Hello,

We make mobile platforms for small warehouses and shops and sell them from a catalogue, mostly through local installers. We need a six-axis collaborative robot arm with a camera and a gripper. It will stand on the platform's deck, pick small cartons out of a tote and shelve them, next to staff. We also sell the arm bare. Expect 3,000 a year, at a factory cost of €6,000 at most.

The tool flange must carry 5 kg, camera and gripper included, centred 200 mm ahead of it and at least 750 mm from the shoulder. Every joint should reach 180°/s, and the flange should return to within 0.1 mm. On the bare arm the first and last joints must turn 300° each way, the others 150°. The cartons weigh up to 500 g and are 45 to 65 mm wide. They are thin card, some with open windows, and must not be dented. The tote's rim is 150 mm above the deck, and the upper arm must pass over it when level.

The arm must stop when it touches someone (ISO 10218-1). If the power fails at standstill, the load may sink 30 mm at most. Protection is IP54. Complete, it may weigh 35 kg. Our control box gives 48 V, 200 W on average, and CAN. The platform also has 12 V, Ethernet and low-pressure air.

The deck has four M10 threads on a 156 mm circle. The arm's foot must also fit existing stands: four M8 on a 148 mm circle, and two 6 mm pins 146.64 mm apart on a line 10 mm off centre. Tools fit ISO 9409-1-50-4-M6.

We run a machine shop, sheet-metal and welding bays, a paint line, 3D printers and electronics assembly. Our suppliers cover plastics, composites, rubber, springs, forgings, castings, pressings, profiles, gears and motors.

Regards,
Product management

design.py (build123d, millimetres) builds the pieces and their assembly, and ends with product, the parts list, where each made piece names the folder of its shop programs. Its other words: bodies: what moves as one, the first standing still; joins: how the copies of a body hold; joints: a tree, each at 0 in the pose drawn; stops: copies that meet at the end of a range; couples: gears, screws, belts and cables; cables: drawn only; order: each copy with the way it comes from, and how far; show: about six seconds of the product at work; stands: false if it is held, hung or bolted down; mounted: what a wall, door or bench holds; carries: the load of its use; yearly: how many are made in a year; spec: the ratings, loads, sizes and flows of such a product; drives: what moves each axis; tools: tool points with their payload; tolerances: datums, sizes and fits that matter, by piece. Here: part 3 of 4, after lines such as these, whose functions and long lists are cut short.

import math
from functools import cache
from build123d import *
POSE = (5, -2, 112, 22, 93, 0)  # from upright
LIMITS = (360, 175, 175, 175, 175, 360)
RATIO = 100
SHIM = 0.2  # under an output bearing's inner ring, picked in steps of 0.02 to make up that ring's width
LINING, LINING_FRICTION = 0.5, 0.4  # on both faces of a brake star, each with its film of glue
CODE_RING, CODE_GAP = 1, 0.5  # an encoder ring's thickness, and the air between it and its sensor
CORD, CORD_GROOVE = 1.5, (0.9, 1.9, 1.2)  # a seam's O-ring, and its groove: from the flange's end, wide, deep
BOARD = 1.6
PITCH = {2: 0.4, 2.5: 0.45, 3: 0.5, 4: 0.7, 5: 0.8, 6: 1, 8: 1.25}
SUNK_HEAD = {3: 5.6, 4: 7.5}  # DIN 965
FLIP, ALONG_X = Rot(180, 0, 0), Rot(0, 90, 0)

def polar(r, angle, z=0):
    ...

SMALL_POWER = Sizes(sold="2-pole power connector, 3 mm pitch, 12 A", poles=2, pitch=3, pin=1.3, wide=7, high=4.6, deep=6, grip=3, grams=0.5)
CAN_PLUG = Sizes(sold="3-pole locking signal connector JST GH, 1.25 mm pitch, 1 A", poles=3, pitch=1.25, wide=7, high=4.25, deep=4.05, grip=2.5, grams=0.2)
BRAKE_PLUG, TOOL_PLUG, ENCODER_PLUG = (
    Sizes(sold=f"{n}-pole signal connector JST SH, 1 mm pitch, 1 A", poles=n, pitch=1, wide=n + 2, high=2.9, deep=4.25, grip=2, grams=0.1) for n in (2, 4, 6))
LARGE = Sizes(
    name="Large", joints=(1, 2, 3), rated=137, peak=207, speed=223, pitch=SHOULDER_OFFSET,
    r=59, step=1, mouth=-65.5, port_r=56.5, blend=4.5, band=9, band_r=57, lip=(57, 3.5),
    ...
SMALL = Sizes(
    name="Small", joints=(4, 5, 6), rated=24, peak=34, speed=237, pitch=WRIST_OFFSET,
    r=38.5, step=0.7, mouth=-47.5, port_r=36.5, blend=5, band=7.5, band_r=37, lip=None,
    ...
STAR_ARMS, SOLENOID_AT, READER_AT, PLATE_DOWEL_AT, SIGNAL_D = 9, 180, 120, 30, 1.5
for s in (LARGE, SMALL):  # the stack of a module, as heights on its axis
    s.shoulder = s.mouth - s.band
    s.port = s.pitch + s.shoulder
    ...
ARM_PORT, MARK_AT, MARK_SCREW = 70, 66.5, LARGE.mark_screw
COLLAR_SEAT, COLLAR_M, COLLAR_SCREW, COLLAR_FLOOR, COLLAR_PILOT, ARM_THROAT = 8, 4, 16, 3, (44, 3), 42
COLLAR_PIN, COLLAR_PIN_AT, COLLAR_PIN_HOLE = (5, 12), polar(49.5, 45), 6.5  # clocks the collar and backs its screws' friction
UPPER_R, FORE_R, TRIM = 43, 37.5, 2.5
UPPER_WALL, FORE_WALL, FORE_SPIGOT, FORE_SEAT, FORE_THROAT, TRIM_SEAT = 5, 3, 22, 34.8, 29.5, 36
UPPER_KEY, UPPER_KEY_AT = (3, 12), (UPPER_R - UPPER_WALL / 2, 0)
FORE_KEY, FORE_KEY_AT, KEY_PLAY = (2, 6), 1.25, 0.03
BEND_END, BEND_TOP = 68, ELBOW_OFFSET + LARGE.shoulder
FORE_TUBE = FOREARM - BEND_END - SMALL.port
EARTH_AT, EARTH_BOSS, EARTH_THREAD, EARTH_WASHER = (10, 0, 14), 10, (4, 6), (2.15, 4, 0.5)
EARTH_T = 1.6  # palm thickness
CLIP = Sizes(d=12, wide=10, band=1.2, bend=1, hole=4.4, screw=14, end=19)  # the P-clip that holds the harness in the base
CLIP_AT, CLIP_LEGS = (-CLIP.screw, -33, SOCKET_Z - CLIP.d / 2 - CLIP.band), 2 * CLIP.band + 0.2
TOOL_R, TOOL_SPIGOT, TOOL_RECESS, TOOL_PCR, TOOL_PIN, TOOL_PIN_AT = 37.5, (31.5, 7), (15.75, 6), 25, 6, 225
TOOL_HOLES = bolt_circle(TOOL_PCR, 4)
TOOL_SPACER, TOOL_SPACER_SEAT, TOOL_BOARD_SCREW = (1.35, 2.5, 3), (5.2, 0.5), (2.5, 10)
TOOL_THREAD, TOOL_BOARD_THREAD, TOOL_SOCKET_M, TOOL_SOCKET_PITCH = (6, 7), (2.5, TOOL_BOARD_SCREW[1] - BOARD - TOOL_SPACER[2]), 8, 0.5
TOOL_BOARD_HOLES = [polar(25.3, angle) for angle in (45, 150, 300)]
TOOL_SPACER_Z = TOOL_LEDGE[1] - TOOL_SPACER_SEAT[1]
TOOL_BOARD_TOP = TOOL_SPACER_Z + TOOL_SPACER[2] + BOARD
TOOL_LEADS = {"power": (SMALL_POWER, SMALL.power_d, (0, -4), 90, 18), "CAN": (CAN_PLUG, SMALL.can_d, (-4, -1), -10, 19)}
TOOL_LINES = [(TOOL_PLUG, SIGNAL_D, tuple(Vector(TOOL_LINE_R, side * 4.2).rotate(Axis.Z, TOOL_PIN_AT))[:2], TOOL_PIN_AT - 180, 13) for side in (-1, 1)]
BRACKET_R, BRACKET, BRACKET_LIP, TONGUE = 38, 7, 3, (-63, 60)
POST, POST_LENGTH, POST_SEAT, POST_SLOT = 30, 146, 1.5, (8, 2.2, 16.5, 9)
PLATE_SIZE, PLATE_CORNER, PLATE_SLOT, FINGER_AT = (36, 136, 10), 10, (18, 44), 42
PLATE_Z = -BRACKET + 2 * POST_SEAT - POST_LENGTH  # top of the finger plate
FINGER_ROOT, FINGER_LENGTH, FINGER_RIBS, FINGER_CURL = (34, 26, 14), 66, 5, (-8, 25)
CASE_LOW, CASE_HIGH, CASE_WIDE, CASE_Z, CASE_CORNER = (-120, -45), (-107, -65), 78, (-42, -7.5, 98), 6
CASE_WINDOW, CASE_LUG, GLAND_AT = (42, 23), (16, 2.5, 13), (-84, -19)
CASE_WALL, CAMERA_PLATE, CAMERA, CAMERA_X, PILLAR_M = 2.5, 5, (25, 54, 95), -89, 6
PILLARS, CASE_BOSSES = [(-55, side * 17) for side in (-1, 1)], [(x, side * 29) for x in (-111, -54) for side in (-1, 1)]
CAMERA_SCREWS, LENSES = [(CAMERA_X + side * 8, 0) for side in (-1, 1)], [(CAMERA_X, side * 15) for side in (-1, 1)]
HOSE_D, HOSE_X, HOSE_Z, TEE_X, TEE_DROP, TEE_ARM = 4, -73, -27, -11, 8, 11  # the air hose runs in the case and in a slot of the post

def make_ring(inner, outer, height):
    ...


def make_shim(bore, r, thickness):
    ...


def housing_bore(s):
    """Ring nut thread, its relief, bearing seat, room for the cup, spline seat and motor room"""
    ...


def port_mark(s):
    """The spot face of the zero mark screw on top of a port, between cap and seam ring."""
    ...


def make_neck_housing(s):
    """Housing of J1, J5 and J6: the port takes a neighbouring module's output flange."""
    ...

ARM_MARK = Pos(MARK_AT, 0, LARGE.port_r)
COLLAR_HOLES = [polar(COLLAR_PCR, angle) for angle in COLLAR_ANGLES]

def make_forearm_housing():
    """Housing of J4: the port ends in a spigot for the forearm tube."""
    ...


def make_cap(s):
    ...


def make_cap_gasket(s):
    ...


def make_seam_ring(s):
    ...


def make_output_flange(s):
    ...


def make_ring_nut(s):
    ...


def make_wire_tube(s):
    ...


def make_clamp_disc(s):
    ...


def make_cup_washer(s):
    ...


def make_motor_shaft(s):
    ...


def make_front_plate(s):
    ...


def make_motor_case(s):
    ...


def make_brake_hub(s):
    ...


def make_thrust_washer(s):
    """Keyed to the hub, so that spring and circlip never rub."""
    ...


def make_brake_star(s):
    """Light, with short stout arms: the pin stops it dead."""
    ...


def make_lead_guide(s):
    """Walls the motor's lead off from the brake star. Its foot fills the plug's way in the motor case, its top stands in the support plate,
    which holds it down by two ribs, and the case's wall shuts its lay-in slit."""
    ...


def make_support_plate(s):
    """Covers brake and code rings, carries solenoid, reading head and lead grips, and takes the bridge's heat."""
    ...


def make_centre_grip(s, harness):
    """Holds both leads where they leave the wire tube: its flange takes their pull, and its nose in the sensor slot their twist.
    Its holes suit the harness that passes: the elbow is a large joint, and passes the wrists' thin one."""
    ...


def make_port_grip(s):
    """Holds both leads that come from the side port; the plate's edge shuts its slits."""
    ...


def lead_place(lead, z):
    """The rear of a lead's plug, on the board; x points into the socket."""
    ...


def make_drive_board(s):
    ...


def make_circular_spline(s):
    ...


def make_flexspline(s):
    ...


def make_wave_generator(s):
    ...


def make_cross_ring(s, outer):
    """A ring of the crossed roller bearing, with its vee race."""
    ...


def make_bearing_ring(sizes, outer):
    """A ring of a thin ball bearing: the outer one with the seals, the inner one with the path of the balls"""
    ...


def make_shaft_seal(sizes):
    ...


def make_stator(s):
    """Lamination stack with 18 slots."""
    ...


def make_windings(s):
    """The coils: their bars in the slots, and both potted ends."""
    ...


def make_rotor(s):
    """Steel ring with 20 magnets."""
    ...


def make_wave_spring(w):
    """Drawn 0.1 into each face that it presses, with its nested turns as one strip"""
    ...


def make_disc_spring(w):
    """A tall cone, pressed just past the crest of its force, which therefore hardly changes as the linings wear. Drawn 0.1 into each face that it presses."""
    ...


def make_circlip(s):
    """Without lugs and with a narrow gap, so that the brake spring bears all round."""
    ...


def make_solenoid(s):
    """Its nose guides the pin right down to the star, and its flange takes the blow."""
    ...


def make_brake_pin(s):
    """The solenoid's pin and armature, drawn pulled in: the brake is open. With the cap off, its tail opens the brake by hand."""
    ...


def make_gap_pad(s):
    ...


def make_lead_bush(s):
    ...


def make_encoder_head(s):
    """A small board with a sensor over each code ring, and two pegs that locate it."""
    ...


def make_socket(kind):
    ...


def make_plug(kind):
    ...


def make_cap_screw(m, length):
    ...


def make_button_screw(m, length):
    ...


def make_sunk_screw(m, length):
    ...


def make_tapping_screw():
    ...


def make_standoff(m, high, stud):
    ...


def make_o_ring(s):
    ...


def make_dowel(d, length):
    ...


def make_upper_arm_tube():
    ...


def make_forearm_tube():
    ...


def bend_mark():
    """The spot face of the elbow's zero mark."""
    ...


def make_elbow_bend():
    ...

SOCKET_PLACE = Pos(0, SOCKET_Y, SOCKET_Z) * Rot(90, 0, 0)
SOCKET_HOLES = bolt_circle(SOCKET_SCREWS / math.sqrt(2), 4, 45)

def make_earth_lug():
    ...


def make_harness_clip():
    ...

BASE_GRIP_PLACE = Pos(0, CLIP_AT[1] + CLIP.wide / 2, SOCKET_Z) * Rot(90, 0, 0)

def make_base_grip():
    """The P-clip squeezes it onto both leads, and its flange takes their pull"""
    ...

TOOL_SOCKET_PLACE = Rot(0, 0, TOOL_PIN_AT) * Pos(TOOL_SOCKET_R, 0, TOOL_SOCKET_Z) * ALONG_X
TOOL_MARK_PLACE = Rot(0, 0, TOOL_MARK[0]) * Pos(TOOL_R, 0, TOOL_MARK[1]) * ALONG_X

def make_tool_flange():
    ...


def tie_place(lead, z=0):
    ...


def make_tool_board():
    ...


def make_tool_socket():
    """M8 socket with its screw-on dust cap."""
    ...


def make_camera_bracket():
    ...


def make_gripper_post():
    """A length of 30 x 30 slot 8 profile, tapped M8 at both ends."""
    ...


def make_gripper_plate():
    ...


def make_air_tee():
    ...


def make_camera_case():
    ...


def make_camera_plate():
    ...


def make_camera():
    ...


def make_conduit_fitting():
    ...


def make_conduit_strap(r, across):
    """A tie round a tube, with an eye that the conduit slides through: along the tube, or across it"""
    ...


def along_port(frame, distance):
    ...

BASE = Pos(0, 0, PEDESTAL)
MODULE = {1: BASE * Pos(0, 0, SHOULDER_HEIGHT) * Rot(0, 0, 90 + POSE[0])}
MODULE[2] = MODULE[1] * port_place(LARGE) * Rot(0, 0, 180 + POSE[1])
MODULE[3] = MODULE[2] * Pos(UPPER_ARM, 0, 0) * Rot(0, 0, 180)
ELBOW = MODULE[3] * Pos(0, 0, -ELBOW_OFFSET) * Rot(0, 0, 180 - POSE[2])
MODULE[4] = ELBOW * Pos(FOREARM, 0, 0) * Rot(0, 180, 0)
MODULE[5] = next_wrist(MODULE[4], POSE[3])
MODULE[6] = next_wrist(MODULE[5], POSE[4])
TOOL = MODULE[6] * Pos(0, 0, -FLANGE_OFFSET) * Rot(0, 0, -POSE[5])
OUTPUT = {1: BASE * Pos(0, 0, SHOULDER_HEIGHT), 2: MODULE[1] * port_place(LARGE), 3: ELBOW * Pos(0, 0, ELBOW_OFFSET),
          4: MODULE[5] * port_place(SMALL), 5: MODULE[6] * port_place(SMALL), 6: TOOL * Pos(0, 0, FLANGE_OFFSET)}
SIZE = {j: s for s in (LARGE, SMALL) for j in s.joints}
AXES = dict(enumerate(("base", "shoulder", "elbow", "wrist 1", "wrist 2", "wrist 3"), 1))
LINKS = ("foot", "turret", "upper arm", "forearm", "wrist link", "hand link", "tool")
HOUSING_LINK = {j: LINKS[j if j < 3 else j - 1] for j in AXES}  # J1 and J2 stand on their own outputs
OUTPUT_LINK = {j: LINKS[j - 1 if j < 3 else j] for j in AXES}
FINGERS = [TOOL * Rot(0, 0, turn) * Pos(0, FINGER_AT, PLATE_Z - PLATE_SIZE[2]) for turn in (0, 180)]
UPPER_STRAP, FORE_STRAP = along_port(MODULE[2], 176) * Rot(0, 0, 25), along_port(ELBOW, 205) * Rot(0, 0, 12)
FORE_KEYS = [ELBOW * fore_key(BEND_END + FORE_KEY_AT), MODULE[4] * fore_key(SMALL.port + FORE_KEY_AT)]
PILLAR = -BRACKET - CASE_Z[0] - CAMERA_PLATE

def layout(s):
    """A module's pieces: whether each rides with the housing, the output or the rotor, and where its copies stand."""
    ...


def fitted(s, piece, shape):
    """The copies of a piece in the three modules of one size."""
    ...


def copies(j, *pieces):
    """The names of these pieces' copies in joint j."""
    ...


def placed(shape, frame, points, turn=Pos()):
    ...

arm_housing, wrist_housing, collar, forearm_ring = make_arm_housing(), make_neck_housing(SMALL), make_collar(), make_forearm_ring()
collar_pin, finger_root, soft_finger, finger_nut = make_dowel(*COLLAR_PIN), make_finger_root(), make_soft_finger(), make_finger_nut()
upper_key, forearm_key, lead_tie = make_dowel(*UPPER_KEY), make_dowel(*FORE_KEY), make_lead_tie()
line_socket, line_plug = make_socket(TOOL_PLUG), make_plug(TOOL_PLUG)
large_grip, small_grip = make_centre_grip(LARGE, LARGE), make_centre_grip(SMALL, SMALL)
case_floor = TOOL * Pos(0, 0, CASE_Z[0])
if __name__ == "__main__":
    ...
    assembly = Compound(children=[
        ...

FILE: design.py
        *placed(make_button_screw(3, 8), BASE * SOCKET_PLACE * Pos(0, 0, 2.5), SOCKET_HOLES),  # Base socket screw
        BASE * Pos(*EARTH_AT) * Rot(0, 0, -90) * make_earth_lug(),  # Earth lug-1
        BASE * Pos(*EARTH_AT) * Pos(0, 0, EARTH_T) * make_ring(*EARTH_WASHER),  # Earth washer-1
        BASE * Pos(*EARTH_AT) * Pos(0, 0, EARTH_T + EARTH_WASHER[2]) * make_cap_screw(4, 8),  # Earth screw-1
        BASE * Pos(0, *CLIP_AT[1:]) * Rot(0, 0, 180) * make_harness_clip(),  # Harness clip-1
        BASE * BASE_GRIP_PLACE * make_base_grip(),  # Base grip-1
        BASE * Pos(*CLIP_AT) * Pos(0, 0, CLIP_LEGS) * make_button_screw(4, 8),  # Harness clip screw-1
        MODULE[1] * make_neck_housing(LARGE),  # Turret housing-1
        *[MODULE[j] * arm_housing for j in (2, 3)],  # Arm housing
        MODULE[4] * make_forearm_housing(),  # Forearm housing-1
        *[MODULE[j] * wrist_housing for j in (5, 6)],  # Wrist housing
        *[along_port(MODULE[j], ARM_PORT) * collar for j in (2, 3)],  # Collar
        *[screw for j in (2, 3) for screw in placed(make_cap_screw(COLLAR_M, COLLAR_SCREW), along_port(MODULE[j], ARM_PORT + COLLAR_SEAT), COLLAR_HOLES)],  # Collar screw
        *[along_port(MODULE[j], ARM_PORT - COLLAR_PIN[1] / 2) * Pos(*COLLAR_PIN_AT) * collar_pin for j in (2, 3)],  # Collar pin
        *[along_port(MODULE[j], ARM_PORT - COLLAR_PILOT[1]) * Pos(*UPPER_KEY_AT) * upper_key for j in (2, 3)],  # Upper arm pin
        along_port(MODULE[2], ARM_PORT + COLLAR_FLOOR) * make_upper_arm_tube(),  # Upper arm tube-1
        ELBOW * make_elbow_bend(),  # Elbow bend-1
        along_port(ELBOW, BEND_END) * make_forearm_tube(),  # Forearm tube-1
        *[place * Pos(0, 0, TRIM_SEAT - FORE_SEAT - 0.2 - FORE_KEY[1]) * forearm_key for place in FORE_KEYS],  # Forearm pin
        *[along_port(ELBOW, x) * forearm_ring for x in (BEND_END, BEND_END + FORE_TUBE - TRIM)],  # Forearm ring
        *[place * make_button_screw(*MARK_SCREW) for place in (MODULE[2] * ARM_MARK, MODULE[3] * ARM_MARK, ELBOW * bend_mark(), MODULE[1] * port_mark(LARGE))],  # Zero mark screw
        *[place * make_button_screw(*SMALL.mark_screw) for place in (MODULE[5] * port_mark(SMALL), MODULE[6] * port_mark(SMALL), TOOL * TOOL_MARK_PLACE)],  # Small zero mark screw
        *fitted(LARGE, "cap", make_cap(LARGE)),  # Large cap
        *fitted(LARGE, "cap gasket", make_cap_gasket(LARGE)),  # Large cap gasket
        *fitted(LARGE, "cap screw", make_button_screw(LARGE.post_m, LARGE.cap_screw)),  # Large cap screw
        *fitted(LARGE, "seam ring", make_seam_ring(LARGE)),  # Large seam ring
        *fitted(LARGE, "seam screw", make_sunk_screw(LARGE.seam_m, LARGE.seam_screw)),  # Large seam screw
        *fitted(LARGE, "output flange", make_output_flange(LARGE)),  # Large output flange
        *fitted(LARGE, "seam O-ring", make_o_ring(LARGE)),  # Large seam O-ring
        *fitted(LARGE, "wire tube", make_wire_tube(LARGE)),  # Large wire tube
        *fitted(LARGE, "ring nut", make_ring_nut(LARGE)),  # Large ring nut
        *fitted(LARGE, "output seal", make_shaft_seal(LARGE.out_seal)),  # Large output seal
        *fitted(LARGE, "output bearing outer ring", make_cross_ring(LARGE, True)),  # Large output bearing outer ring
        *fitted(LARGE, "output bearing inner ring", make_cross_ring(LARGE, False)),  # Large output bearing inner ring
        *fitted(LARGE, "output shim", make_shim(LARGE.cross[0], LARGE.shim_r, SHIM)),  # Large output shim
        *fitted(LARGE, "clamp disc", make_clamp_disc(LARGE)),  # Large clamp disc
        *fitted(LARGE, "flexspline", make_flexspline(LARGE)),  # Large flexspline

        *fitted(LARGE, "cup washer", make_cup_washer(LARGE)),  # Large cup washer
        *fitted(LARGE, "flexspline screw", make_cap_screw(LARGE.boss_m, LARGE.boss_screw)),  # Large flexspline screw
        *fitted(LARGE, "circular spline", make_circular_spline(LARGE)),  # Large circular spline
        *fitted(LARGE, "gear dowel", make_dowel(*LARGE.gear_dowel[:2])),  # Large gear dowel
        *fitted(LARGE, "spline screw", make_cap_screw(LARGE.spline_m, LARGE.spline_screw)),  # Large spline screw
        *fitted(LARGE, "wave generator", make_wave_generator(LARGE)),  # Large wave generator
        *fitted(LARGE, "wave generator screw", make_cap_screw(LARGE.wave_m, LARGE.wave_screw)),  # Large wave generator screw
        *fitted(LARGE, "front plate", make_front_plate(LARGE)),  # Large front plate
        *fitted(LARGE, "input seal", make_shaft_seal(LARGE.in_seal)),  # Large input seal
        *fitted(LARGE, "front bearing outer ring", make_bearing_ring(LARGE.front, True)),  # Large front bearing outer ring
        *fitted(LARGE, "front bearing inner ring", make_bearing_ring(LARGE.front, False)),  # Large front bearing inner ring
        *fitted(LARGE, "motor shaft", make_motor_shaft(LARGE)),  # Large motor shaft
        *fitted(LARGE, "rotor", make_rotor(LARGE)),  # Large rotor
        *fitted(LARGE, "stator", make_stator(LARGE)),  # Large stator
        *fitted(LARGE, "windings", make_windings(LARGE)),  # Large windings
        *fitted(LARGE, "motor case", make_motor_case(LARGE)),  # Large motor case
        *fitted(LARGE, "rear bearing outer ring", make_bearing_ring(LARGE.rear, True)),  # Large rear bearing outer ring
        *fitted(LARGE, "rear bearing inner ring", make_bearing_ring(LARGE.rear, False)),  # Large rear bearing inner ring
        *fitted(LARGE, "preload spring", make_wave_spring(LARGE.preload_spring)),  # Large preload spring
        *fitted(LARGE, "rotor shim", make_shim(*LARGE.rotor_shim)),  # Large rotor shim
        *fitted(LARGE, "motor screw", make_cap_screw(LARGE.post_m, LARGE.tie_screw)),  # Large motor screw
        *fitted(LARGE, "tube seal", make_shaft_seal(LARGE.tube_seal)),  # Large tube seal
        *fitted(LARGE, "tail bearing outer ring", make_bearing_ring(LARGE.tail, True)),  # Large tail bearing outer ring
        *fitted(LARGE, "tail bearing inner ring", make_bearing_ring(LARGE.tail, False)),  # Large tail bearing inner ring
        *fitted(LARGE, "brake hub", make_brake_hub(LARGE)),  # Large brake hub
        *fitted(LARGE, "brake star", make_brake_star(LARGE)),  # Large brake star
        *fitted(LARGE, "brake lining", make_ring(*LARGE.lining)),  # Large brake lining
        *fitted(LARGE, "thrust washer", make_thrust_washer(LARGE)),  # Large thrust washer
        *fitted(LARGE, "brake spring", make_disc_spring(LARGE.brake_spring)),  # Large brake spring
        *fitted(LARGE, "brake shim", make_shim(*LARGE.brake_shim)),  # Large brake shim
        *fitted(LARGE, "brake circlip", make_circlip(LARGE)),  # Large brake circlip
        *fitted(LARGE, "brake solenoid", make_solenoid(LARGE)),  # Large brake solenoid
        *fitted(LARGE, "brake pin", make_brake_pin(LARGE)),  # Large brake pin
        *fitted(LARGE, "solenoid screw", make_button_screw(LARGE.post_m, LARGE.ear_screw)),  # Large solenoid screw
        *fitted(LARGE, "support plate", make_support_plate(LARGE)),  # Large support plate
        *fitted(LARGE, "plate dowel", make_dowel(*LARGE.plate_dowel)),  # Large plate dowel
        *fitted(LARGE, "gap pad", make_gap_pad(LARGE)),  # Large gap pad
        *[MODULE[j] * Pos(0, 0, LARGE.support_z) * large_grip for j in (1, 2)],  # Large centre grip
        MODULE[3] * Pos(0, 0, LARGE.support_z) * make_centre_grip(LARGE, SMALL),  # Elbow centre grip-1
        *fitted(LARGE, "port grip", make_port_grip(LARGE)),  # Large port grip
        *fitted(LARGE, "lead bush", make_lead_bush(LARGE)),  # Large lead bush
        *fitted(LARGE, "motor code ring", make_ring(*LARGE.motor_code, CODE_RING)),  # Large motor code ring
        *fitted(LARGE, "output code ring", make_ring(*LARGE.output_code, CODE_RING)),  # Large output code ring
        *fitted(LARGE, "encoder head", make_encoder_head(LARGE)),  # Large encoder head
        *fitted(LARGE, "encoder screw", make_cap_screw(LARGE.reader_m, LARGE.support + 1)),  # Large encoder screw
        *fitted(LARGE, "board standoff", make_standoff(LARGE.post_m, LARGE.standoff, LARGE.stud)),  # Large board standoff
        *fitted(LARGE, "drive board", make_drive_board(LARGE)),  # Large drive board
        *fitted(LARGE, "cap standoff", make_standoff(LARGE.post_m, LARGE.post, 2 * LARGE.post_m)),  # Large cap standoff
        *fitted(LARGE, "power socket", make_socket(LARGE.power)),  # Large power socket
        *fitted(LARGE, "power plug", make_plug(LARGE.power)),  # Large power plug
        *fitted(LARGE, "motor socket", make_socket(LARGE.motor)),  # Large motor socket
        *fitted(LARGE, "motor plug", make_plug(LARGE.motor)),  # Large motor plug
        *fitted(LARGE, "CAN socket", make_socket(CAN_PLUG)),  # Large CAN socket
        *fitted(LARGE, "CAN plug", make_plug(CAN_PLUG)),  # Large CAN plug
        *fitted(LARGE, "encoder socket", make_socket(ENCODER_PLUG)),  # Large encoder socket
        *fitted(LARGE, "encoder plug", make_plug(ENCODER_PLUG)),  # Large encoder plug
        *fitted(LARGE, "brake socket", make_socket(BRAKE_PLUG)),  # Large brake socket
        *fitted(LARGE, "brake plug", make_plug(BRAKE_PLUG)),  # Large brake plug
        *fitted(SMALL, "cap", make_cap(SMALL)),  # Small cap
        *fitted(SMALL, "cap gasket", make_cap_gasket(SMALL)),  # Small cap gasket
        *fitted(SMALL, "cap screw", make_button_screw(SMALL.post_m, SMALL.cap_screw)),  # Small cap screw
        *fitted(SMALL, "seam ring", make_seam_ring(SMALL)),  # Small seam ring
        *fitted(SMALL, "seam screw", make_sunk_screw(SMALL.seam_m, SMALL.seam_screw)),  # Small seam screw
        *fitted(SMALL, "output flange", make_output_flange(SMALL)),  # Small output flange
        *fitted(SMALL, "seam O-ring", make_o_ring(SMALL)),  # Small seam O-ring
        *fitted(SMALL, "wire tube", make_wire_tube(SMALL)),  # Small wire tube
        *fitted(SMALL, "ring nut", make_ring_nut(SMALL)),  # Small ring nut
        *fitted(SMALL, "output seal", make_shaft_seal(SMALL.out_seal)),  # Small output seal
        *fitted(SMALL, "output bearing outer ring", make_cross_ring(SMALL, True)),  # Small output bearing outer ring
        *fitted(SMALL, "output bearing inner ring", make_cross_ring(SMALL, False)),  # Small output bearing inner ring
        *fitted(SMALL, "output shim", make_shim(SMALL.cross[0], SMALL.shim_r, SHIM)),  # Small output shim
        *fitted(SMALL, "clamp disc", make_clamp_disc(SMALL)),  # Small clamp disc
        *fitted(SMALL, "flexspline", make_flexspline(SMALL)),  # Small flexspline
        *fitted(SMALL, "cup washer", make_cup_washer(SMALL)),  # Small cup washer
        *fitted(SMALL, "flexspline screw", make_cap_screw(SMALL.boss_m, SMALL.boss_screw)),  # Small flexspline screw
        *fitted(SMALL, "circular spline", make_circular_spline(SMALL)),  # Small circular spline
        *fitted(SMALL, "gear dowel", make_dowel(*SMALL.gear_dowel[:2])),  # Small gear dowel
        *fitted(SMALL, "spline screw", make_cap_screw(SMALL.spline_m, SMALL.spline_screw)),  # Small spline screw
        *fitted(SMALL, "wave generator", make_wave_generator(SMALL)),  # Small wave generator
        *fitted(SMALL, "wave generator screw", make_cap_screw(SMALL.wave_m, SMALL.wave_screw)),  # Small wave generator screw
        *fitted(SMALL, "front plate", make_front_plate(SMALL)),  # Small front plate
        *fitted(SMALL, "input seal", make_shaft_seal(SMALL.in_seal)),  # Small input seal
        *fitted(SMALL, "front bearing outer ring", make_bearing_ring(SMALL.front, True)),  # Small front bearing outer ring
        *fitted(SMALL, "front bearing inner ring", make_bearing_ring(SMALL.front, False)),  # Small front bearing inner ring
        *fitted(SMALL, "motor shaft", make_motor_shaft(SMALL)),  # Small motor shaft
        *fitted(SMALL, "rotor", make_rotor(SMALL)),  # Small rotor
        *fitted(SMALL, "stator", make_stator(SMALL)),  # Small stator
        *fitted(SMALL, "windings", make_windings(SMALL)),  # Small windings
        *fitted(SMALL, "motor case", make_motor_case(SMALL)),  # Small motor case
        *fitted(SMALL, "rear bearing outer ring", make_bearing_ring(SMALL.rear, True)),  # Small rear bearing outer ring
        *fitted(SMALL, "rear bearing inner ring", make_bearing_ring(SMALL.rear, False)),  # Small rear bearing inner ring
        *fitted(SMALL, "preload spring", make_wave_spring(SMALL.preload_spring)),  # Small preload spring
        *fitted(SMALL, "rotor shim", make_shim(*SMALL.rotor_shim)),  # Small rotor shim
        *fitted(SMALL, "motor screw", make_cap_screw(SMALL.post_m, SMALL.tie_screw)),  # Small motor screw
        *fitted(SMALL, "tube seal", make_shaft_seal(SMALL.tube_seal)),  # Small tube seal
        *fitted(SMALL, "tail bearing outer ring", make_bearing_ring(SMALL.tail, True)),  # Small tail bearing outer ring
        *fitted(SMALL, "tail bearing inner ring", make_bearing_ring(SMALL.tail, False)),  # Small tail bearing inner ring
        *fitted(SMALL, "brake hub", make_brake_hub(SMALL)),  # Small brake hub
        *fitted(SMALL, "brake star", make_brake_star(SMALL)),  # Small brake star
        *fitted(SMALL, "brake lining", make_ring(*SMALL.lining)),  # Small brake lining
        *fitted(SMALL, "thrust washer", make_thrust_washer(SMALL)),  # Small thrust washer
        *fitted(SMALL, "brake spring", make_disc_spring(SMALL.brake_spring)),  # Small brake spring
        *fitted(SMALL, "brake shim", make_shim(*SMALL.brake_shim)),  # Small brake shim
        *fitted(SMALL, "brake circlip", make_circlip(SMALL)),  # Small brake circlip
        *fitted(SMALL, "brake solenoid", make_solenoid(SMALL)),  # Small brake solenoid
        *fitted(SMALL, "brake pin", make_brake_pin(SMALL)),  # Small brake pin
        *fitted(SMALL, "solenoid screw", make_button_screw(SMALL.post_m, SMALL.ear_screw)),  # Small solenoid screw
        *fitted(SMALL, "support plate", make_support_plate(SMALL)),  # Small support plate
        *fitted(SMALL, "plate dowel", make_dowel(*SMALL.plate_dowel)),  # Small plate dowel
        *fitted(SMALL, "gap pad", make_gap_pad(SMALL)),  # Small gap pad
        *[MODULE[j] * Pos(0, 0, SMALL.support_z) * small_grip for j in SMALL.joints],  # Small centre grip
        *fitted(SMALL, "port grip", make_port_grip(SMALL)),  # Small port grip
        *fitted(SMALL, "lead guide", make_lead_guide(SMALL)),  # Small lead guide
        *fitted(SMALL, "motor code ring", make_ring(*SMALL.motor_code, CODE_RING)),  # Small motor code ring
        *fitted(SMALL, "output code ring", make_ring(*SMALL.output_code, CODE_RING)),  # Small output code ring
        *fitted(SMALL, "encoder head", make_encoder_head(SMALL)),  # Small encoder head
        *fitted(SMALL, "encoder screw", make_cap_screw(SMALL.reader_m, SMALL.support + 1)),  # Small encoder screw
        *fitted(SMALL, "board standoff", make_standoff(SMALL.post_m, SMALL.standoff, SMALL.stud)),  # Small board standoff
        *fitted(SMALL, "drive board", make_drive_board(SMALL)),  # Small drive board
        *fitted(SMALL, "cap standoff", make_standoff(SMALL.post_m, SMALL.post, 2 * SMALL.post_m)),  # Small cap standoff
        *fitted(SMALL, "power socket", make_socket(SMALL.power)),  # Small power socket
        *fitted(SMALL, "power plug", make_plug(SMALL.power)),  # Small power plug
        *fitted(SMALL, "motor socket", make_socket(SMALL.motor)),  # Small motor socket
        *fitted(SMALL, "motor plug", make_plug(SMALL.motor)),  # Small motor plug
        *fitted(SMALL, "CAN socket", make_socket(CAN_PLUG)),  # Small CAN socket
        *fitted(SMALL, "CAN plug", make_plug(CAN_PLUG)),  # Small CAN plug
        *fitted(SMALL, "encoder socket", make_socket(ENCODER_PLUG)),  # Small encoder socket
        *fitted(SMALL, "encoder plug", make_plug(ENCODER_PLUG)),  # Small encoder plug
        *fitted(SMALL, "brake socket", make_socket(BRAKE_PLUG)),  # Small brake socket
        *fitted(SMALL, "brake plug", make_plug(BRAKE_PLUG)),  # Small brake plug
        TOOL * make_tool_flange(),  # Tool flange-1
        TOOL * Pos(0, 0, TOOL_BOARD_TOP - BOARD) * make_tool_board(),  # Tool board-1
        *placed(make_ring(*TOOL_SPACER), TOOL * Pos(0, 0, TOOL_SPACER_Z), TOOL_BOARD_HOLES),  # Tool board spacer
        *placed(make_cap_screw(*TOOL_BOARD_SCREW), TOOL * Pos(0, 0, TOOL_BOARD_TOP), TOOL_BOARD_HOLES),  # Tool board screw
        TOOL * lead_place(TOOL_LEADS["power"], TOOL_BOARD_TOP) * make_socket(SMALL_POWER),  # Tool power socket-1
        TOOL * lead_place(TOOL_LEADS["power"], TOOL_BOARD_TOP) * make_plug(SMALL_POWER),  # Tool power plug-1
        TOOL * lead_place(TOOL_LEADS["CAN"], TOOL_BOARD_TOP) * make_socket(CAN_PLUG),  # Tool CAN socket-1
        TOOL * lead_place(TOOL_LEADS["CAN"], TOOL_BOARD_TOP) * make_plug(CAN_PLUG),  # Tool CAN plug-1
        *[TOOL * lead_place(lead, TOOL_BOARD_TOP) * line_socket for lead in TOOL_LINES],  # Tool line socket
        *[TOOL * lead_place(lead, TOOL_BOARD_TOP) * line_plug for lead in TOOL_LINES],  # Tool line plug
        *[TOOL * tie_place(lead, TOOL_BOARD_TOP) * lead_tie for lead in TOOL_LEADS.values()],  # Tool lead tie
        TOOL * TOOL_SOCKET_PLACE * make_tool_socket(),  # Tool socket-1
        TOOL * make_camera_bracket(),  # Camera bracket-1
        *placed(make_cap_screw(6, 14), TOOL * Pos(0, 0, -BRACKET), TOOL_HOLES, FLIP),  # Bracket screw
        TOOL * Pos(*polar(TOOL_PCR, TOOL_PIN_AT, -BRACKET)) * make_dowel(TOOL_PIN, 12),  # Bracket pin-1
        TOOL * Pos(0, 0, PLATE_Z - POST_SEAT) * make_gripper_post(),  # Gripper post-1
        *[TOOL * place * make_button_screw(8, 20) for place in (Pos(0, 0, 0), Pos(0, 0, PLATE_Z - PLATE_SIZE[2]) * FLIP)],  # Post screw
        TOOL * Pos(0, 0, PLATE_Z) * make_gripper_plate(),  # Gripper plate-1
        TOOL * Pos(TEE_X, 0, PLATE_Z - PLATE_SIZE[2]) * make_air_tee(),  # Air tee-1
        *[place * finger_root for place in FINGERS],  # Soft finger root
        *[place * Pos(0, 0, -FINGER_ROOT[2]) * soft_finger for place in FINGERS],  # Soft finger
        *[place * Pos(0, 0, PLATE_SIZE[2]) * finger_nut for place in FINGERS],  # Gripper nut
        TOOL * make_camera_case(),  # Camera case-1
        case_floor * make_camera_plate(),  # Camera plate-1
        case_floor * Pos(0, 0, CAMERA_PLATE) * make_camera(),  # Camera-1
        *placed(make_button_screw(3, 10), case_floor, CAMERA_SCREWS, FLIP),  # Camera screw
        *placed(make_tapping_screw(), case_floor, CASE_BOSSES, FLIP),  # Case screw
        *placed(make_standoff(PILLAR_M, PILLAR, 9), TOOL * Pos(0, 0, -BRACKET), PILLARS, FLIP),  # Camera pillar
        *placed(make_button_screw(PILLAR_M, 12), case_floor, PILLARS, FLIP),  # Pillar screw
        TOOL * Pos(*GLAND_AT, CASE_Z[2]) * make_conduit_fitting(),  # Conduit fitting-1
        UPPER_STRAP * make_conduit_strap(UPPER_R, True),  # Upper arm strap-1
        FORE_STRAP * make_conduit_strap(FORE_R, False),  # Forearm strap-1
    ])


# ================================================================ the product
ORANGE, BLACK, ANODISED = "#f47a12 paint", "black paint", "black anodised"
CAST, WROUGHT = "aluminium A356", "aluminium 6061-T6"
HOUSING = dict(enumerate(("Turret housing-1", "Arm housing-1", "Arm housing-2", "Forearm housing-1", "Wrist housing-1", "Wrist housing-2"), 1))
CENTRE_GRIP = dict(enumerate(("Large centre grip-1", "Large centre grip-2", "Elbow centre grip-1", "Small centre grip-1", "Small centre grip-2", "Small centre grip-3"), 1))
PORT_MARK = {1: "Zero mark screw-4", 5: "Small zero mark screw-1", 6: "Small zero mark screw-2"}
UP, DOWN, OUT, IN = (0, 0, 1), (0, 0, -1), (1, 0, 0), (-1, 0, 0)


def spot(frame, point=(0, 0, 0)):
    return [round(v, 4) for v in (frame * Pos(*point)).position]


def way(frame, direction=UP):
    return [round(v, 7) for v in ((frame * Pos(*direction)).position - frame.position).normalized()]


def made(name, material, finish, **more):
    return {name: {"folder": name.lower().replace(" ", "_"), "material": material, "finish": finish, **more}}


def bought(sold, material, finish, grams=None, **more):
    return {"bought": sold, "material": material, "finish": finish, **({"grams": grams} if grams else {}), **more}


def thread(male, d, start, end, pitch=None, at=(0, 0)):
    return {"male": male, "d": d, "pitch": pitch or PITCH[d], "from": [*at, start], "to": [*at, end]}


def standoff(m, high, stud, metal="brass"):
    return bought(f"male-female hexagon standoff M{m} x {high:g} + {stud:g}, {metal}", metal, metal,
                  threads=[thread(True, m, 0, -stud), thread(False, m, high, high - min(high - 0.8, 3 * m))])


def wave_spring(w):
    return bought(f"nested wave spring washer {2 * w.bore:g} x {2 * (w.bore + w.wide):g}, {w.turns} turns of {w.strip} strip, free {w.free}, {w.newtons} N at {w.fitted}",
                  "spring steel", "bright steel", flexible=True)


def disc_spring(w):
    return bought(f"disc spring washer {2 * (w.bore + w.wide):g} x {2 * w.bore:g} x {w.strip}, free {w.free}, {w.newtons} N at {w.fitted}",
                  "spring steel", "blackened spring steel", flexible=True)


def nut_thread(s, male):
    return [thread(male, 2 * s.nut_r, s.thread_z, s.cross_z if male else housing_bore(s)[1][1], s.nut_pitch)]


def connector(name, kind):
    colour = "yellow plastic" if kind.pitch > 2 else "white plastic"
    return {f"{name} {half}": bought(f"{kind.sold}, {half}", "PA66, tinned brass contacts", colour, kind.grams) for half in ("socket", "plug")}


def module_pieces(s):
    def by_size(large, small):
        return large if s is LARGE else small

    def bearing(sizes):
        return f"{2 * sizes[0]:g} x {2 * sizes[1]:g} x {sizes[2]}"

    # Ordered to drawing: the gear sets' hollow wave generators and screw holes, size 17's wider boss and ring,
    # the motors' fast windings and flush rotors, the slim seals, the springs, shims and linings, the solenoids, and the encoders' rings and heads.
    gear = f"strain wave reducer, cup component set {s.gear}, {RATIO} to 1, {s.rated} N m, hollow wave generator"
    motor = f"frameless torque motor {2 * s.stator_r:g} x {s.stack}, bore {2 * s.rotor_bore:g}, {by_size(2.4, 0.42)} N m, 48 V, 4000 rpm"
    cross = f"crossed roller bearing {bearing(s.cross)}, split outer ring, {by_size(27.7, 10.6)} kN"
    front = f"thin section ball bearing {by_size(6808, 6705)}-2RS C3, {bearing(s.front)}"
    rear = f"thin section ball bearing {by_size(6806, 6803)}-2RS, {bearing(s.rear)}"
    tail = f"thin section ball bearing {by_size(6704, 6701)}-2RS, {bearing(s.tail)}"
    solenoid = f"tubular solenoid 24 V {by_size(5, 2.5)} W with flange, pull tail and return spring, for a spring-applied pin brake {s.slip} N m"
    pieces = {
        "circular spline": bought(gear, "ductile iron", "grey steel", by_size(445, 95)),
        "flexspline": bought(gear, "alloy steel", "bright steel", by_size(178, 30)),
        "wave generator": bought(gear, "bearing steel", "bright steel", by_size(300, 45)),
        "stator": bought(motor, "laminated silicon steel", "steel", by_size(291, 69)),
        "windings": bought(motor, "copper, potted", "copper", by_size(170, 43)),
        "rotor": bought(motor, "steel ring with neodymium magnets", "nickel", by_size(165, 39)),
        "output bearing outer ring": bought(cross, "bearing steel", "ground steel", by_size(200, 93)),
        "output bearing inner ring": bought(cross, "bearing steel", "ground steel", by_size(150, 67)),
        "front bearing outer ring": bought(front, "bearing steel", "ground steel", by_size(19, 4)),
        "front bearing inner ring": bought(front, "bearing steel", "ground steel", by_size(13, 3)),
        "rear bearing outer ring": bought(rear, "bearing steel", "ground steel", by_size(15, 5)),
        "rear bearing inner ring": bought(rear, "bearing steel", "ground steel", by_size(10, 3)),
        "tail bearing outer ring": bought(tail, "bearing steel", "ground steel", by_size(3.5, 1.9)),
        "tail bearing inner ring": bought(tail, "bearing steel", "ground steel", by_size(2.4, 1.2)),
        "output seal": bought(f"rotary shaft seal {bearing(s.out_seal)}, nbr", "rubber", "black rubber"),
        "input seal": bought(f"rotary shaft seal {bearing(s.in_seal)}, fkm", "rubber", "brown rubber"),
        "tube seal": bought(f"rotary shaft seal {bearing(s.tube_seal)}, fkm", "rubber", "brown rubber"),
        "output shim": bought(f"shim ring {bearing((s.cross[0], s.shim_r, SHIM))}, steel", "spring steel", "bright steel"),
        "rotor shim": bought(f"shim ring {bearing(s.rotor_shim)}, steel, picked from 0.1 to 0.55", "spring steel", "bright steel"),
        "brake shim": bought(f"shim ring {bearing(s.brake_shim)}, steel, picked from 0.1 to 0.75", "spring steel", "bright steel"),
        "seam O-ring": {"bought": f"ORING {2 * (s.seal_r - CORD):g}x{CORD}"},
        "preload spring": wave_spring(s.preload_spring), "brake spring": disc_spring(s.brake_spring),
        "brake circlip": bought(f"constant section shaft circlip {2 * s.hub_r:g} x {s.clip[1]}", "spring steel", "blackened spring steel"),
        "brake lining": bought(f"friction lining washer {bearing(s.lining)} over its adhesive film, dry friction {LINING_FRICTION}", "phenolic laminate", "brown plastic"),
        "gap pad": bought("thermal gap pad {} x {} x {}, 3 W/m K, insulating, self-adhesive".format(*s.gap_pad), "silicone", "grey rubber"),
        "brake solenoid": bought(solenoid, "zinc steel", "zinc steel", by_size(20, 5)),
        "brake pin": bought(solenoid, "hardened steel", "bright steel", by_size(5, 2)),
        "motor code ring": bought(f"magnetic encoder ring {bearing((*s.motor_code, CODE_RING))}, absolute 17 bit", "ferrite on steel", "dark grey steel"),
        "output code ring": bought(f"magnetic encoder ring {bearing((*s.output_code, CODE_RING))}, absolute {by_size(18, 17)} bit", "ferrite on steel",
                                   "dark grey steel"),
        "encoder head": bought("dual absolute magnetic encoder reading head, SPI, 3.3 V", "FR4", "green plastic"),
        "board standoff": standoff(s.post_m, s.standoff, s.stud),
        "cap standoff": standoff(s.post_m, round(s.post, 1), 2 * s.post_m),
        "cap screw": {"bought": f"ISO7380 M{s.post_m}x{s.cap_screw}", "finish": "blackened steel"},
        # Every screw that carries a joint's load is class 12.9; these, the standoffs and the ring nut get thread lock.
        "spline screw": {"bought": f"ISO4762 M{s.spline_m}x{s.spline_screw}"},
        "flexspline screw": {"bought": f"ISO4762 M{s.boss_m}x{s.boss_screw}"},
        "wave generator screw": {"bought": f"ISO4762 M{s.wave_m}x{s.wave_screw}"},
        "motor screw": {"bought": f"ISO4762 M{s.post_m}x{s.tie_screw}"}, "solenoid screw": {"bought": f"ISO7380 M{s.post_m}x{s.ear_screw}"},
        "gear dowel": {"bought": "ISO2338 {}x{}".format(*s.gear_dowel)}, "plate dowel": {"bought": "ISO2338 {}x{}".format(*s.plate_dowel)},
        "encoder screw": {"bought": f"ISO4762 M{s.reader_m}x{s.support + 1}"},
        # The seam screws, tightened crosswise, draw the neck onto the flange's pilot, where friction carries the joint's load.
        "seam screw": bought(f"countersunk hexalobular screw DIN 965 M{s.seam_m}x{s.seam_screw}, 12.9, thread lock, tightened to {s.seam_torque} N m",
                             "alloy steel", "blackened steel", threads=[thread(True, s.seam_m, (s.seam_m - SUNK_HEAD[s.seam_m]) / 2, -s.seam_screw)]),
        **connector("power", s.power), **connector("motor", s.motor), **connector("CAN", CAN_PLUG), **connector("encoder", ENCODER_PLUG),
        **connector("brake", BRAKE_PLUG)}
    return {
        **{f"{s.name} {name}": entry for name, entry in pieces.items()},
        **made(f"{s.name} cap", "PC-ABS", "black plastic"),
        **made(f"{s.name} cap gasket", "foam", "black rubber"),
        **made(f"{s.name} seam ring", "rubber NBR", "black rubber"),
        **made(f"{s.name} output flange", "steel C45", "blackened steel"),
        **made(f"{s.name} ring nut", "steel C45", "blackened steel", threads=nut_thread(s, True)),
        **made(f"{s.name} wire tube", "steel C45", "steel"),
        **made(f"{s.name} clamp disc", "steel C45", "blackened steel"),
        **made(f"{s.name} cup washer", "steel C45", "blackened steel"),
        **made(f"{s.name} motor shaft", "steel C45", "steel"),
        **made(f"{s.name} front plate", "aluminium A380", "aluminium"),
        **made(f"{s.name} motor case", "aluminium A380", "aluminium"),
        **made(f"{s.name} brake hub", "steel C45", "blackened steel"),
        **made(f"{s.name} brake star", "steel C45", "blackened steel"),
        **made(f"{s.name} support plate", WROUGHT, "aluminium"),
        **made(f"{s.name} thrust washer", "steel C45", "blackened steel"),
        **made(f"{s.name} centre grip", "rubber NBR", "black rubber"),
        **made(f"{s.name} port grip", "rubber NBR", "black rubber"),
        **made(f"{s.name} drive board", "FR4", "green plastic")}


FINGER = "soft pneumatic bellows finger actuator, 1 bar"
pieces = {
    **module_pieces(LARGE), **module_pieces(SMALL),
    **made("Elbow centre grip", "rubber NBR", "black rubber"),
    **made("Base grip", "rubber NBR", "black rubber"),
    **made("Small lead guide", "PA6-GF30 V0", "black plastic"),
    "Large lead bush": bought(f"split push-in cable grommet for a {LARGE.motor_d + 2.5:g} mm hole", "rubber", "black rubber"),
    **made("Pedestal sole", "mild steel S235", "light grey paint"),
    **made("Pedestal column", "mild steel S235", "light grey paint"),
    **made("Pedestal top", "mild steel S235", "light grey paint"),
    **made("Base", CAST, BLACK),
    **made("Turret housing", CAST, ORANGE, threads=nut_thread(LARGE, False)),
    **made("Arm housing", CAST, ORANGE, threads=nut_thread(LARGE, False)),
    **made("Forearm housing", CAST, ORANGE, threads=nut_thread(SMALL, False)),
    **made("Wrist housing", CAST, ORANGE, threads=nut_thread(SMALL, False)),
    **made("Collar", WROUGHT, ANODISED),
    **made("Upper arm tube", WROUGHT, ORANGE),
    **made("Elbow bend", CAST, ORANGE),
    **made("Forearm tube", WROUGHT, ORANGE),
    **made("Forearm ring", "rubber NBR", "black rubber"),
    **made("Tool flange", WROUGHT, ANODISED),
    **made("Tool board", "FR4", "green plastic"),
    **made("Camera bracket", WROUGHT, "#d5e08c paint"),
    **made("Camera case", "ABS", "#d5e08c plastic"),
    **made("Camera plate", "aluminium 5052-H32", ANODISED),
    **made("Gripper post", "aluminium 6063-T6", "anodised aluminium"),
    **made("Gripper plate", WROUGHT, "anodised aluminium"),
    **connector("Tool power", SMALL_POWER), **connector("Tool CAN", CAN_PLUG), **connector("Tool line", TOOL_PLUG),
    "Base pin": {"bought": "ISO2338 6x20"}, "Base washer": {"bought": "ISO7089 M8", "finish": "zinc steel"},
    "Base bolt": {"bought": "ISO4762 M8x30", "finish": "zinc steel"},
    "Base socket": bought("circular flange connector, shell 22, socket, 48 V 45 A, earth and CAN, IP67", "zinc, nickel plated", "nickel", 45),
    "Base plug": bought("circular cable connector, shell 22, plug with bayonet ring and cord grip, IP67", "zinc, nickel plated", "nickel", 80),
    "Base socket screw": {"bought": "ISO7380 M3x8", "finish": "zinc steel"},
    "Harness clip": bought(f"nylon P-clip {CLIP.d} mm, {CLIP.wide} wide, M4, black", "PA6", "black plastic", 0.95, flexible=True),
    "Harness clip screw": {"bought": "ISO7380 M4x8"},
    "Earth lug": bought("bare ring terminal 2.5 mm2, M4", "copper, tinned", "tin", 1.2),
    "Earth washer": bought("serrated lock washer DIN 6798 A 4.3", "spring steel", "zinc steel"), "Earth screw": {"bought": "ISO4762 M4x8"},
    "Collar pin": {"bought": "ISO2338 {}x{}".format(*COLLAR_PIN)},
    "Upper arm pin": {"bought": "ISO2338 {}x{}".format(*UPPER_KEY)}, "Forearm pin": {"bought": "ISO2338 {}x{}".format(*FORE_KEY)},
    "Collar screw": {"bought": f"ISO4762 M{COLLAR_M}x{COLLAR_SCREW}", "finish": "blackened steel"},
    "Zero mark screw": {"bought": "ISO7380 M{}x{}".format(*LARGE.mark_screw), "finish": "blackened steel"},
    "Small zero mark screw": {"bought": "ISO7380 M{}x{}".format(*SMALL.mark_screw), "finish": "blackened steel"},
    "Tool board screw": {"bought": "ISO4762 M{}x{}".format(*TOOL_BOARD_SCREW)},
    "Tool board spacer": bought("round spacer M2.5 x 3, bore 2.7, outside 5, brass", "brass", "brass"),
    "Tool lead tie": bought("cable tie 2.5 x 100, nylon, 80 N", "PA66", "black plastic", 0.3, flexible=True),
    "Tool socket": bought("circular connector M8, 8 pins, panel socket with dust cap, 30 V, 1.5 A", "brass, nickel plated", "nickel", 7,
                          threads=[thread(True, TOOL_SOCKET_M, 0, -7, TOOL_SOCKET_PITCH)]),
    "Bracket screw": {"bought": "ISO4762 M6x14"}, "Bracket pin": {"bought": "ISO2338 6x12"},
    "Post screw": bought("button head screw M8 x 20, 10.9, with thread lock", "alloy steel", "zinc steel", threads=[thread(True, 8, 0, -20)]),
    "Soft finger root": bought(FINGER, "aluminium", "#27364d paint", 30, threads=[thread(True, 8, PLATE_SIZE[2] - 1, PLATE_SIZE[2] + 10)]),
    "Soft finger": bought(FINGER, "silicone", "#27456b rubber", 30),
    "Air tee": bought("swivel push-in tee for 4 mm hose, M5 stem with barb, 10 bar", "brass, nickel plated", "black plastic",
                      threads=[thread(True, 5, 0, PLATE_SIZE[2] - POST_SEAT - 1)]),
    "Gripper nut": bought("serrated flange nut M8, 24 mm flange", "steel", "blackened steel", threads=[thread(False, 8, 0, 7)]),
    "Camera": bought("stereo depth camera, 12 V 3 W, Ethernet, IP54", "aluminium", BLACK, 190, threads=[thread(False, 3, 0, 7, at=at) for at in CAMERA_SCREWS]),
    "Camera screw": {"bought": "ISO7380 M3x10"}, "Case screw": {"bought": "TAPPING 2.9x13"},
    "Camera pillar": standoff(PILLAR_M, PILLAR, 9, "zinc steel"), "Pillar screw": {"bought": f"ISO7380 M{PILLAR_M}x12"},
    "Conduit fitting": bought("snap-in fitting for a 20 mm conduit, 20 mm hole", "PA66", "black plastic"),
    "Upper arm strap": bought("cable tie 4.8 x 370 with conduit eye, nylon", "PA66", "clear"),
    "Forearm strap": bought("cable tie 4.8 x 300 with conduit eye, nylon", "PA66", "clear")}


def numbered(name, count):
    return [f"{name}-{k + 1}" for k in range(count)]


TOOL_PLUGS = [[f"Tool {lead} {half}-{k}" for half in ("socket", "plug")] for lead, k in (("power", 1), ("CAN", 1), ("line", 1), ("line", 2))]
bodies = {
    **{link: [] for link in LINKS},
    "upper arm": [*numbered("Collar", 2), *numbered("Collar screw", 16), *numbered("Collar pin", 2), *numbered("Zero mark screw", 2), "Upper arm tube-1",
                  *numbered("Upper arm pin", 2), "Upper arm strap-1"],
    "forearm": ["Elbow bend-1", "Forearm tube-1", *numbered("Forearm ring", 2), *numbered("Forearm pin", 2), "Zero mark screw-3", "Forearm strap-1"],
    "tool": ["Tool flange-1", "Tool board-1", *numbered("Tool board screw", 3), *sum(TOOL_PLUGS, []), "Tool socket-1", "Small zero mark screw-3",
             *numbered("Tool board spacer", 3), *numbered("Tool lead tie", 2),
             "Camera bracket-1", *numbered("Bracket screw", 4), "Bracket pin-1", "Gripper post-1", *numbered("Post screw", 2), "Gripper plate-1", "Air tee-1",
             *numbered("Soft finger root", 2), *numbered("Gripper nut", 2), "Camera case-1", "Camera plate-1", "Camera-1", *numbered("Camera screw", 2),
             *numbered("Case screw", 4), *numbered("Camera pillar", 2), *numbered("Pillar screw", 2), "Conduit fitting-1"]}
joins = [
    ["Pedestal column-1", "Pedestal sole-1", "weld"], ["Pedestal top-1", "Pedestal column-1", "weld"],
    *[[pin, "Pedestal top-1", "press"] for pin in numbered("Base pin", 2)],
    ["Base grip-1", "Harness clip-1", "clamp"],
    ["Base plug-1", "Base socket-1", "press"],  # pushed on by hand and locked by its bayonet ring
    *[["Upper arm tube-1", end, "glue"] for end in numbered("Collar", 2)], ["Forearm tube-1", "Elbow bend-1", "glue"], ["Forearm tube-1", HOUSING[4], "glue"],
    # Plugs, here and in the joints, go in by hand and hold by their latches, which are not drawn
    *[join for socket, plug in TOOL_PLUGS for join in ([socket, "Tool board-1", "solder"], [plug, socket, "press"])],
    *[[f"Collar pin-{k}", f"Collar-{k}", "press"] for k in (1, 2)], ["Bracket pin-1", "Camera bracket-1", "press"], ["Conduit fitting-1", "Camera case-1", "snap"],
    *[[f"Upper arm pin-{k}", f"Collar-{k}", "press"] for k in (1, 2)], ["Forearm pin-1", "Elbow bend-1", "glue"], ["Forearm pin-2", HOUSING[4], "glue"],
    *[[tie, "Tool board-1", "tie"] for tie in numbered("Tool lead tie", 2)],
    ["Upper arm strap-1", "Upper arm tube-1", "tie"], ["Forearm strap-1", "Forearm tube-1", "tie"]]
joints, couples, drives, stops = [], [], [], []
SOCKETS, PLUGS = ([f"{word} {half}" for word in ("power", "CAN", "motor", "encoder", "brake")] for half in ("socket", "plug"))

for j, axis in AXES.items():
    s, frame, sense = SIZE[j], MODULE[j], 1 if j < 3 else -1
    rotor, brake, slip = f"{axis} rotor", f"{axis} brake", f"{axis} brake slip"
    bodies[HOUSING_LINK[j]] += [names[j] for names in (HOUSING, CENTRE_GRIP, PORT_MARK) if j in names]
    for piece, (side, _) in layout(s).items():
        body = {"brake pin": brake, "brake star": slip}.get(piece) or {"housing": HOUSING_LINK[j], "output": OUTPUT_LINK[j], "rotor": rotor}[side]
        bodies.setdefault(body, []).extend(copies(j, piece))
    joints += [
        {"name": axis, "type": "hinge", "on": LINKS[j - 1], "moves": LINKS[j], "at": spot(frame, (0, 0, s.cross_z + s.cross[2] / 2)),
         "axis": way(frame, (0, 0, sense)),
         "range": [end * LIMITS[j - 1] - POSE[j - 1] for end in (-1, 1)]},
        {"name": rotor, "type": "hinge", "on": HOUSING_LINK[j], "moves": rotor, "at": spot(frame, (0, 0, s.stack_z)), "axis": way(frame, (0, 0, sense))},
        # The coil holds the pin back while it has current, and the solenoid's own spring drops it between the star's arms
        {"name": brake, "type": "slide", "on": HOUSING_LINK[j], "moves": brake, "at": spot(frame, polar(s.pin_at, SOLENOID_AT, s.deck_z)), "axis": way(frame, DOWN),
         "range": [0, s.stroke], "holds_by": copies(j, "brake solenoid", "brake pin")},
        # The star turns with the rotor, and slips on its hub only when the pin stops it.
        {"name": slip, "type": "hinge", "on": rotor, "moves": slip, "at": spot(frame, (0, 0, s.star_z)), "axis": way(frame),
         "holds_by": copies(j, "brake star", "brake lining")[:2]}]
    stops += [{"joint": brake, "at": end, "between": copies(j, "brake pin", "brake solenoid")} for end in (0, s.stroke)]
    couples.append({"follows": rotor, "drive": axis, "ratio": sense * RATIO, "between": copies(j, "wave generator", "flexspline"), "unit": True})
    drives.append({"joint": axis, "by": copies(j, "stator", "rotor"), "rated": s.rated, "peak": s.peak, "speed": s.speed, "brake": True})
    joins += [[*copies(j, a, b), how] for a, b, how in (
        ("stator", "motor case", "glue"), ("rotor", "motor shaft", "glue"), ("motor code ring", "brake hub", "glue"), ("output code ring", "wire tube", "glue"),
        ("front bearing inner ring", "motor shaft", "press"), ("rear bearing inner ring", "motor shaft", "press"),
        ("front bearing outer ring", "front plate", "press"), ("output bearing inner ring", "output flange", "press"), ("wire tube", "output flange", "glue"),
        ("brake hub", "motor shaft", "press"), ("tail bearing outer ring", "brake hub", "press"), ("brake circlip", "brake hub", "snap"),
        ("input seal", "front plate", "press"), ("tube seal", "motor shaft", "press"), ("output seal", "ring nut", "press"),
        ("port grip", "support plate", "press"), ("gap pad", "support plate", "glue"))]
    joins += [[grip, *copies(j, "support plate"), "press"] for grip in (CENTRE_GRIP[j], *(copies(j, "lead bush") if s is LARGE else ()))]
    joins += [[*copies(j, "cap gasket"), HOUSING[j], "glue"], [*copies(j, "gear dowel"), HOUSING[j], "press"],
              *[[dowel, *copies(j, "motor case"), "press"] for dowel in copies(j, "plate dowel")],
              *[[lining, back, "glue"] for lining, back in zip(copies(j, "brake lining"), copies(j, "brake hub", "thrust washer"))]]
    for socket, plug in zip(copies(j, *SOCKETS), copies(j, *PLUGS)):
        joins += [[socket, *copies(j, "drive board"), "solder"], [plug, socket, "press"]]

for k, place in enumerate(FINGERS, 1):  # air curls each finger along its whole length, both at once
    bodies[f"finger {k}"] = [f"Soft finger-{k}"]
    joints.append({"name": f"finger {k}", "type": "hinge", "on": "tool", "moves": f"finger {k}", "at": spot(place, (0, 0, -FINGER_ROOT[2])), "axis": way(place, IN),
                   "range": list(FINGER_CURL), "flexes": f"Soft finger-{k}"})
    drives.append({"joint": f"finger {k}", "by": [f"Soft finger root-{k}", f"Soft finger-{k}"], "rated": 0.6, "peak": 0.8, "speed": 200})


# ---------------------------------------------------------------- order of assembly
def put(names, frame=None, direction=UP, travel=150, **more):
    return {"put": [names] if isinstance(names, str) else names, **({"from": way(frame, direction), "travel": travel} if frame else {}), **more}


def group(name, *steps):
    return {"group": name, "steps": list(steps)}


def module_steps(j):
    """A module, built in its housing as far as the support plate. Both faces of the circular spline get flange sealant,
    and its screws are tightened crosswise while the motor creeps, so that the mesh centres itself."""
    s, frame = SIZE[j], MODULE[j]

    def rear(*pieces):
        return put(copies(j, *pieces), frame, UP)

    def front(*pieces):
        return put(copies(j, *pieces), frame, DOWN)

    def aside(name, first, *steps, direction=UP):
        return group(f"J{j} {name}", put(copies(j, first)), *steps), put(f"@J{j} {name}", frame, direction)

    linings = copies(j, "brake lining")
    guide, bush = ([rear(piece)] if piece in layout(s) else [] for piece in ("lead guide", "lead bush"))
    return [
        put(HOUSING[j]), rear("gear dowel"), front("output bearing outer ring", "output bearing inner ring"),
        *aside("nut", "ring nut", rear("output seal"), direction=DOWN),
        *aside("output", "output flange", rear("output shim"), put(copies(j, "seam O-ring"), in_place="opened"), direction=DOWN),
        rear("clamp disc"), rear("flexspline"), rear("cup washer"), rear("flexspline screw"), rear("circular spline"),
        *aside("motor", "motor case", rear("plate dowel"), front("stator", "windings"), *guide, front("preload spring"),
               *aside("shaft", "motor shaft", rear("rotor"), front("tube seal"),
                      *aside("plate", "front plate", rear("front bearing outer ring", "front bearing inner ring"), direction=DOWN),
                      front("input seal"), rear("rotor shim"), rear("rear bearing outer ring", "rear bearing inner ring"), direction=DOWN),
               rear("motor screw"),
               *aside("brake", "brake hub", put(linings[0], frame, DOWN), front("brake star"),
                      *aside("washer", "thrust washer", put(linings[1], frame), direction=DOWN), front("brake spring"), front("brake shim"), front("brake circlip")),
               rear("tail bearing outer ring", "tail bearing inner ring"), rear("motor code ring"), front("wave generator"), front("wave generator screw")),
        rear("spline screw"), *aside("tube", "wire tube", rear("output code ring")), rear("support plate"), *bush, rear("board standoff"),
        rear("brake solenoid", "brake pin"), rear("solenoid screw"), rear("encoder head"), rear("encoder screw"), rear("gap pad")]


def seam_steps(j):
    """The radial screws of a seam, and the rubber ring that is stretched over them."""
    places = layout(SIZE[j])["seam screw"][1]
    return [*[put(screw, OUTPUT[j] * place, UP, 20) for screw, place in zip(copies(j, "seam screw"), places)], put(copies(j, "seam ring"), in_place="opened")]


def collar_steps(j):
    """A collar's screws come in pairs, from the side and then along the tube."""
    frame, screws = along_port(MODULE[j], 0), numbered("Collar screw", 8 * (j - 1))[-8:]
    return [put(screws[2 * k:2 * k + 2], path=[[45 * v for v in way(frame)], [250 * v for v in way(frame, polar(1, 90 * k))]]) for k in range(4)]


def plug_step(name, place, kind):
    return put(name, path=[[v * (0.6 * kind.deep + 0.2) for v in way(place, IN)], [v * 40 for v in way(place)]])


def closing_steps(j):
    """Grips, board, plugs, gasket and cap. The leads come with their plugs on, and are threaded as each seam is closed"""
    s, frame = SIZE[j], MODULE[j]
    return [put([CENTRE_GRIP[j], *copies(j, "port grip")], frame, UP, 70),
            group(f"J{j} board", put(copies(j, "drive board")), put(copies(j, *SOCKETS), frame)), put(f"@J{j} board", frame, UP, 70),
            put(copies(j, "cap standoff"), frame, UP, 70),
            *[plug_step(plug, frame * lead_place(lead, 0), lead[0]) for plug, lead in zip(copies(j, *PLUGS), s.leads.values())],
            *[put(copies(j, piece), frame, UP, 70) for piece in ("cap gasket", "cap", "cap screw")]]


order = [
    put("Pedestal sole-1"), put("Pedestal column-1", BASE), put("Pedestal top-1", BASE), put(numbered("Base pin", 2), BASE),
    put("Base-1", BASE), put(numbered("Base washer", 4), BASE), put(numbered("Base bolt", 4), BASE),
    put("Base socket-1", SOCKET_PLACE), put(numbered("Base socket screw", 4), SOCKET_PLACE),
    *[put(f"Earth {piece}-1", BASE) for piece in ("lug", "washer", "screw")],
    group("harness clip", put("Harness clip-1"), put("Base grip-1", BASE_GRIP_PLACE, UP, 20)), put("@harness clip", BASE), put("Harness clip screw-1", BASE),
    group("J1", *module_steps(1)), put("@J1", MODULE[1]), *seam_steps(1),
    group("J2", *module_steps(2)), put("@J2", MODULE[2]), *seam_steps(2),
    *[group(f"collar {k}", put(f"Collar-{k}"), put([f"Collar pin-{k}", f"Upper arm pin-{k}"], MODULE[k + 1], IN)) for k in (1, 2)],
    group("upper arm tube", put("Upper arm tube-1"), put("@collar 1", MODULE[2], IN), put("@collar 2", MODULE[3], IN)),
    put("@upper arm tube", MODULE[2], OUT), *collar_steps(2),
    group("J3", *module_steps(3)), put("@J3", MODULE[2], OUT), *collar_steps(3),
    put(numbered("Zero mark screw", 2), MODULE[2], UP, 30),
    group("forearm and J4", *module_steps(4), put("Forearm pin-2", FORE_KEYS[1], UP, 20),
          group("forearm tube", put("Forearm tube-1"), put("Forearm ring-1", ELBOW, IN), put("Forearm ring-2", ELBOW, OUT)), put("@forearm tube", ELBOW, IN),
          group("bend", put("Elbow bend-1"), put("Forearm pin-1", FORE_KEYS[0], UP, 20), put("Zero mark screw-3", ELBOW * bend_mark(), UP, 20)),
          put("@bend", ELBOW, IN)),
    put("@forearm and J4", ELBOW, DOWN), *seam_steps(3),
    group("J5", *module_steps(5)), put("@J5", MODULE[4], DOWN), *seam_steps(4),
    group("J6", *module_steps(6)), put("@J6", MODULE[5], DOWN), *seam_steps(5),
    group("tool end", put("Tool flange-1"), put("Tool socket-1", TOOL * TOOL_SOCKET_PLACE), put(numbered("Tool board spacer", 3), TOOL),
          group("tool board", put("Tool board-1"), put([pair[0] for pair in TOOL_PLUGS], TOOL), put(numbered("Tool lead tie", 2), in_place="tied")),
          put("@tool board", TOOL), put(numbered("Tool board screw", 3), TOOL), put("Small zero mark screw-3", TOOL * TOOL_MARK_PLACE),
          *[plug_step(pair[1], TOOL * lead_place(lead, 0), lead[0]) for pair, lead in zip(TOOL_PLUGS, [*TOOL_LEADS.values(), *TOOL_LINES])]),
    put("@tool end", TOOL, DOWN), *seam_steps(6),
    *[put(screw, MODULE[j], UP, 20) for j, screw in PORT_MARK.items()],
    *[step for j in AXES for step in closing_steps(j)],
    group("bracket", put("Camera bracket-1"), put("Bracket pin-1", TOOL), put("Gripper post-1", TOOL, DOWN), put("Post screw-1", TOOL),
          put(numbered("Camera pillar", 2), TOOL, DOWN)),
    put("@bracket", TOOL, DOWN, 40), put(numbered("Bracket screw", 4), TOOL, DOWN, 40),
    group("gripper", put("Gripper plate-1"), put("Air tee-1", TOOL, DOWN),
          put([*numbered("Soft finger root", 2), *numbered("Soft finger", 2)], TOOL, DOWN), put(numbered("Gripper nut", 2), TOOL)),
    put("@gripper", TOOL, DOWN, 40), put("Post screw-2", TOOL, DOWN, 100),
    group("camera", put("Camera plate-1"), put("Camera-1", TOOL), put(numbered("Camera screw", 2), TOOL, DOWN), put("Camera case-1", TOOL),
          put(numbered("Case screw", 4), TOOL, DOWN), put("Conduit fitting-1", TOOL)),
    put("@camera", TOOL, DOWN, 180), put(numbered("Pillar screw", 2), TOOL, DOWN, 40),
    put(["Upper arm strap-1", "Forearm strap-1"], in_place="tied"), put("Base plug-1", SOCKET_PLACE)]


# ---------------------------------------------------------------- cables
def through(link, frame, *stations):
    return [[link, spot(frame, point), way(frame, direction)] for point, direction in stations]


def backward(run):
    return [[link, point, [-v for v in direction]] for link, point, direction in run[::-1]]


def to_plug(j, name):
    """A lead's last bend, up through the drive board and over into its plug."""
    s, link = SIZE[j], HOUSING_LINK[j]
    kind, d, rise, _, run = lead = s.leads[name]
    level = s.board_top + kind.high / 2
    return through(link, MODULE[j], ((*rise, level - run), UP)) + through(link, MODULE[j] * lead_place(lead, level), ((0, 0, 0), OUT))


def abreast(s, line):
    """How far the power pair and the CAN pair lie off the axis of a wire tube."""
    return 0.55 * s.power_d if line == "power" else -s.can_d


def by_tube(j, line, side=1):
    """From the mouth of a joint's output flange, through wire tube and centre grip, to its board. The bend before the mouth is the slack for its twist."""
    s = SIZE[j]
    return through(OUTPUT_LINK[j], OUTPUT[j], ((0, side * abreast(s, line), s.way_z), UP)) + to_plug(j, f"centre {line}")
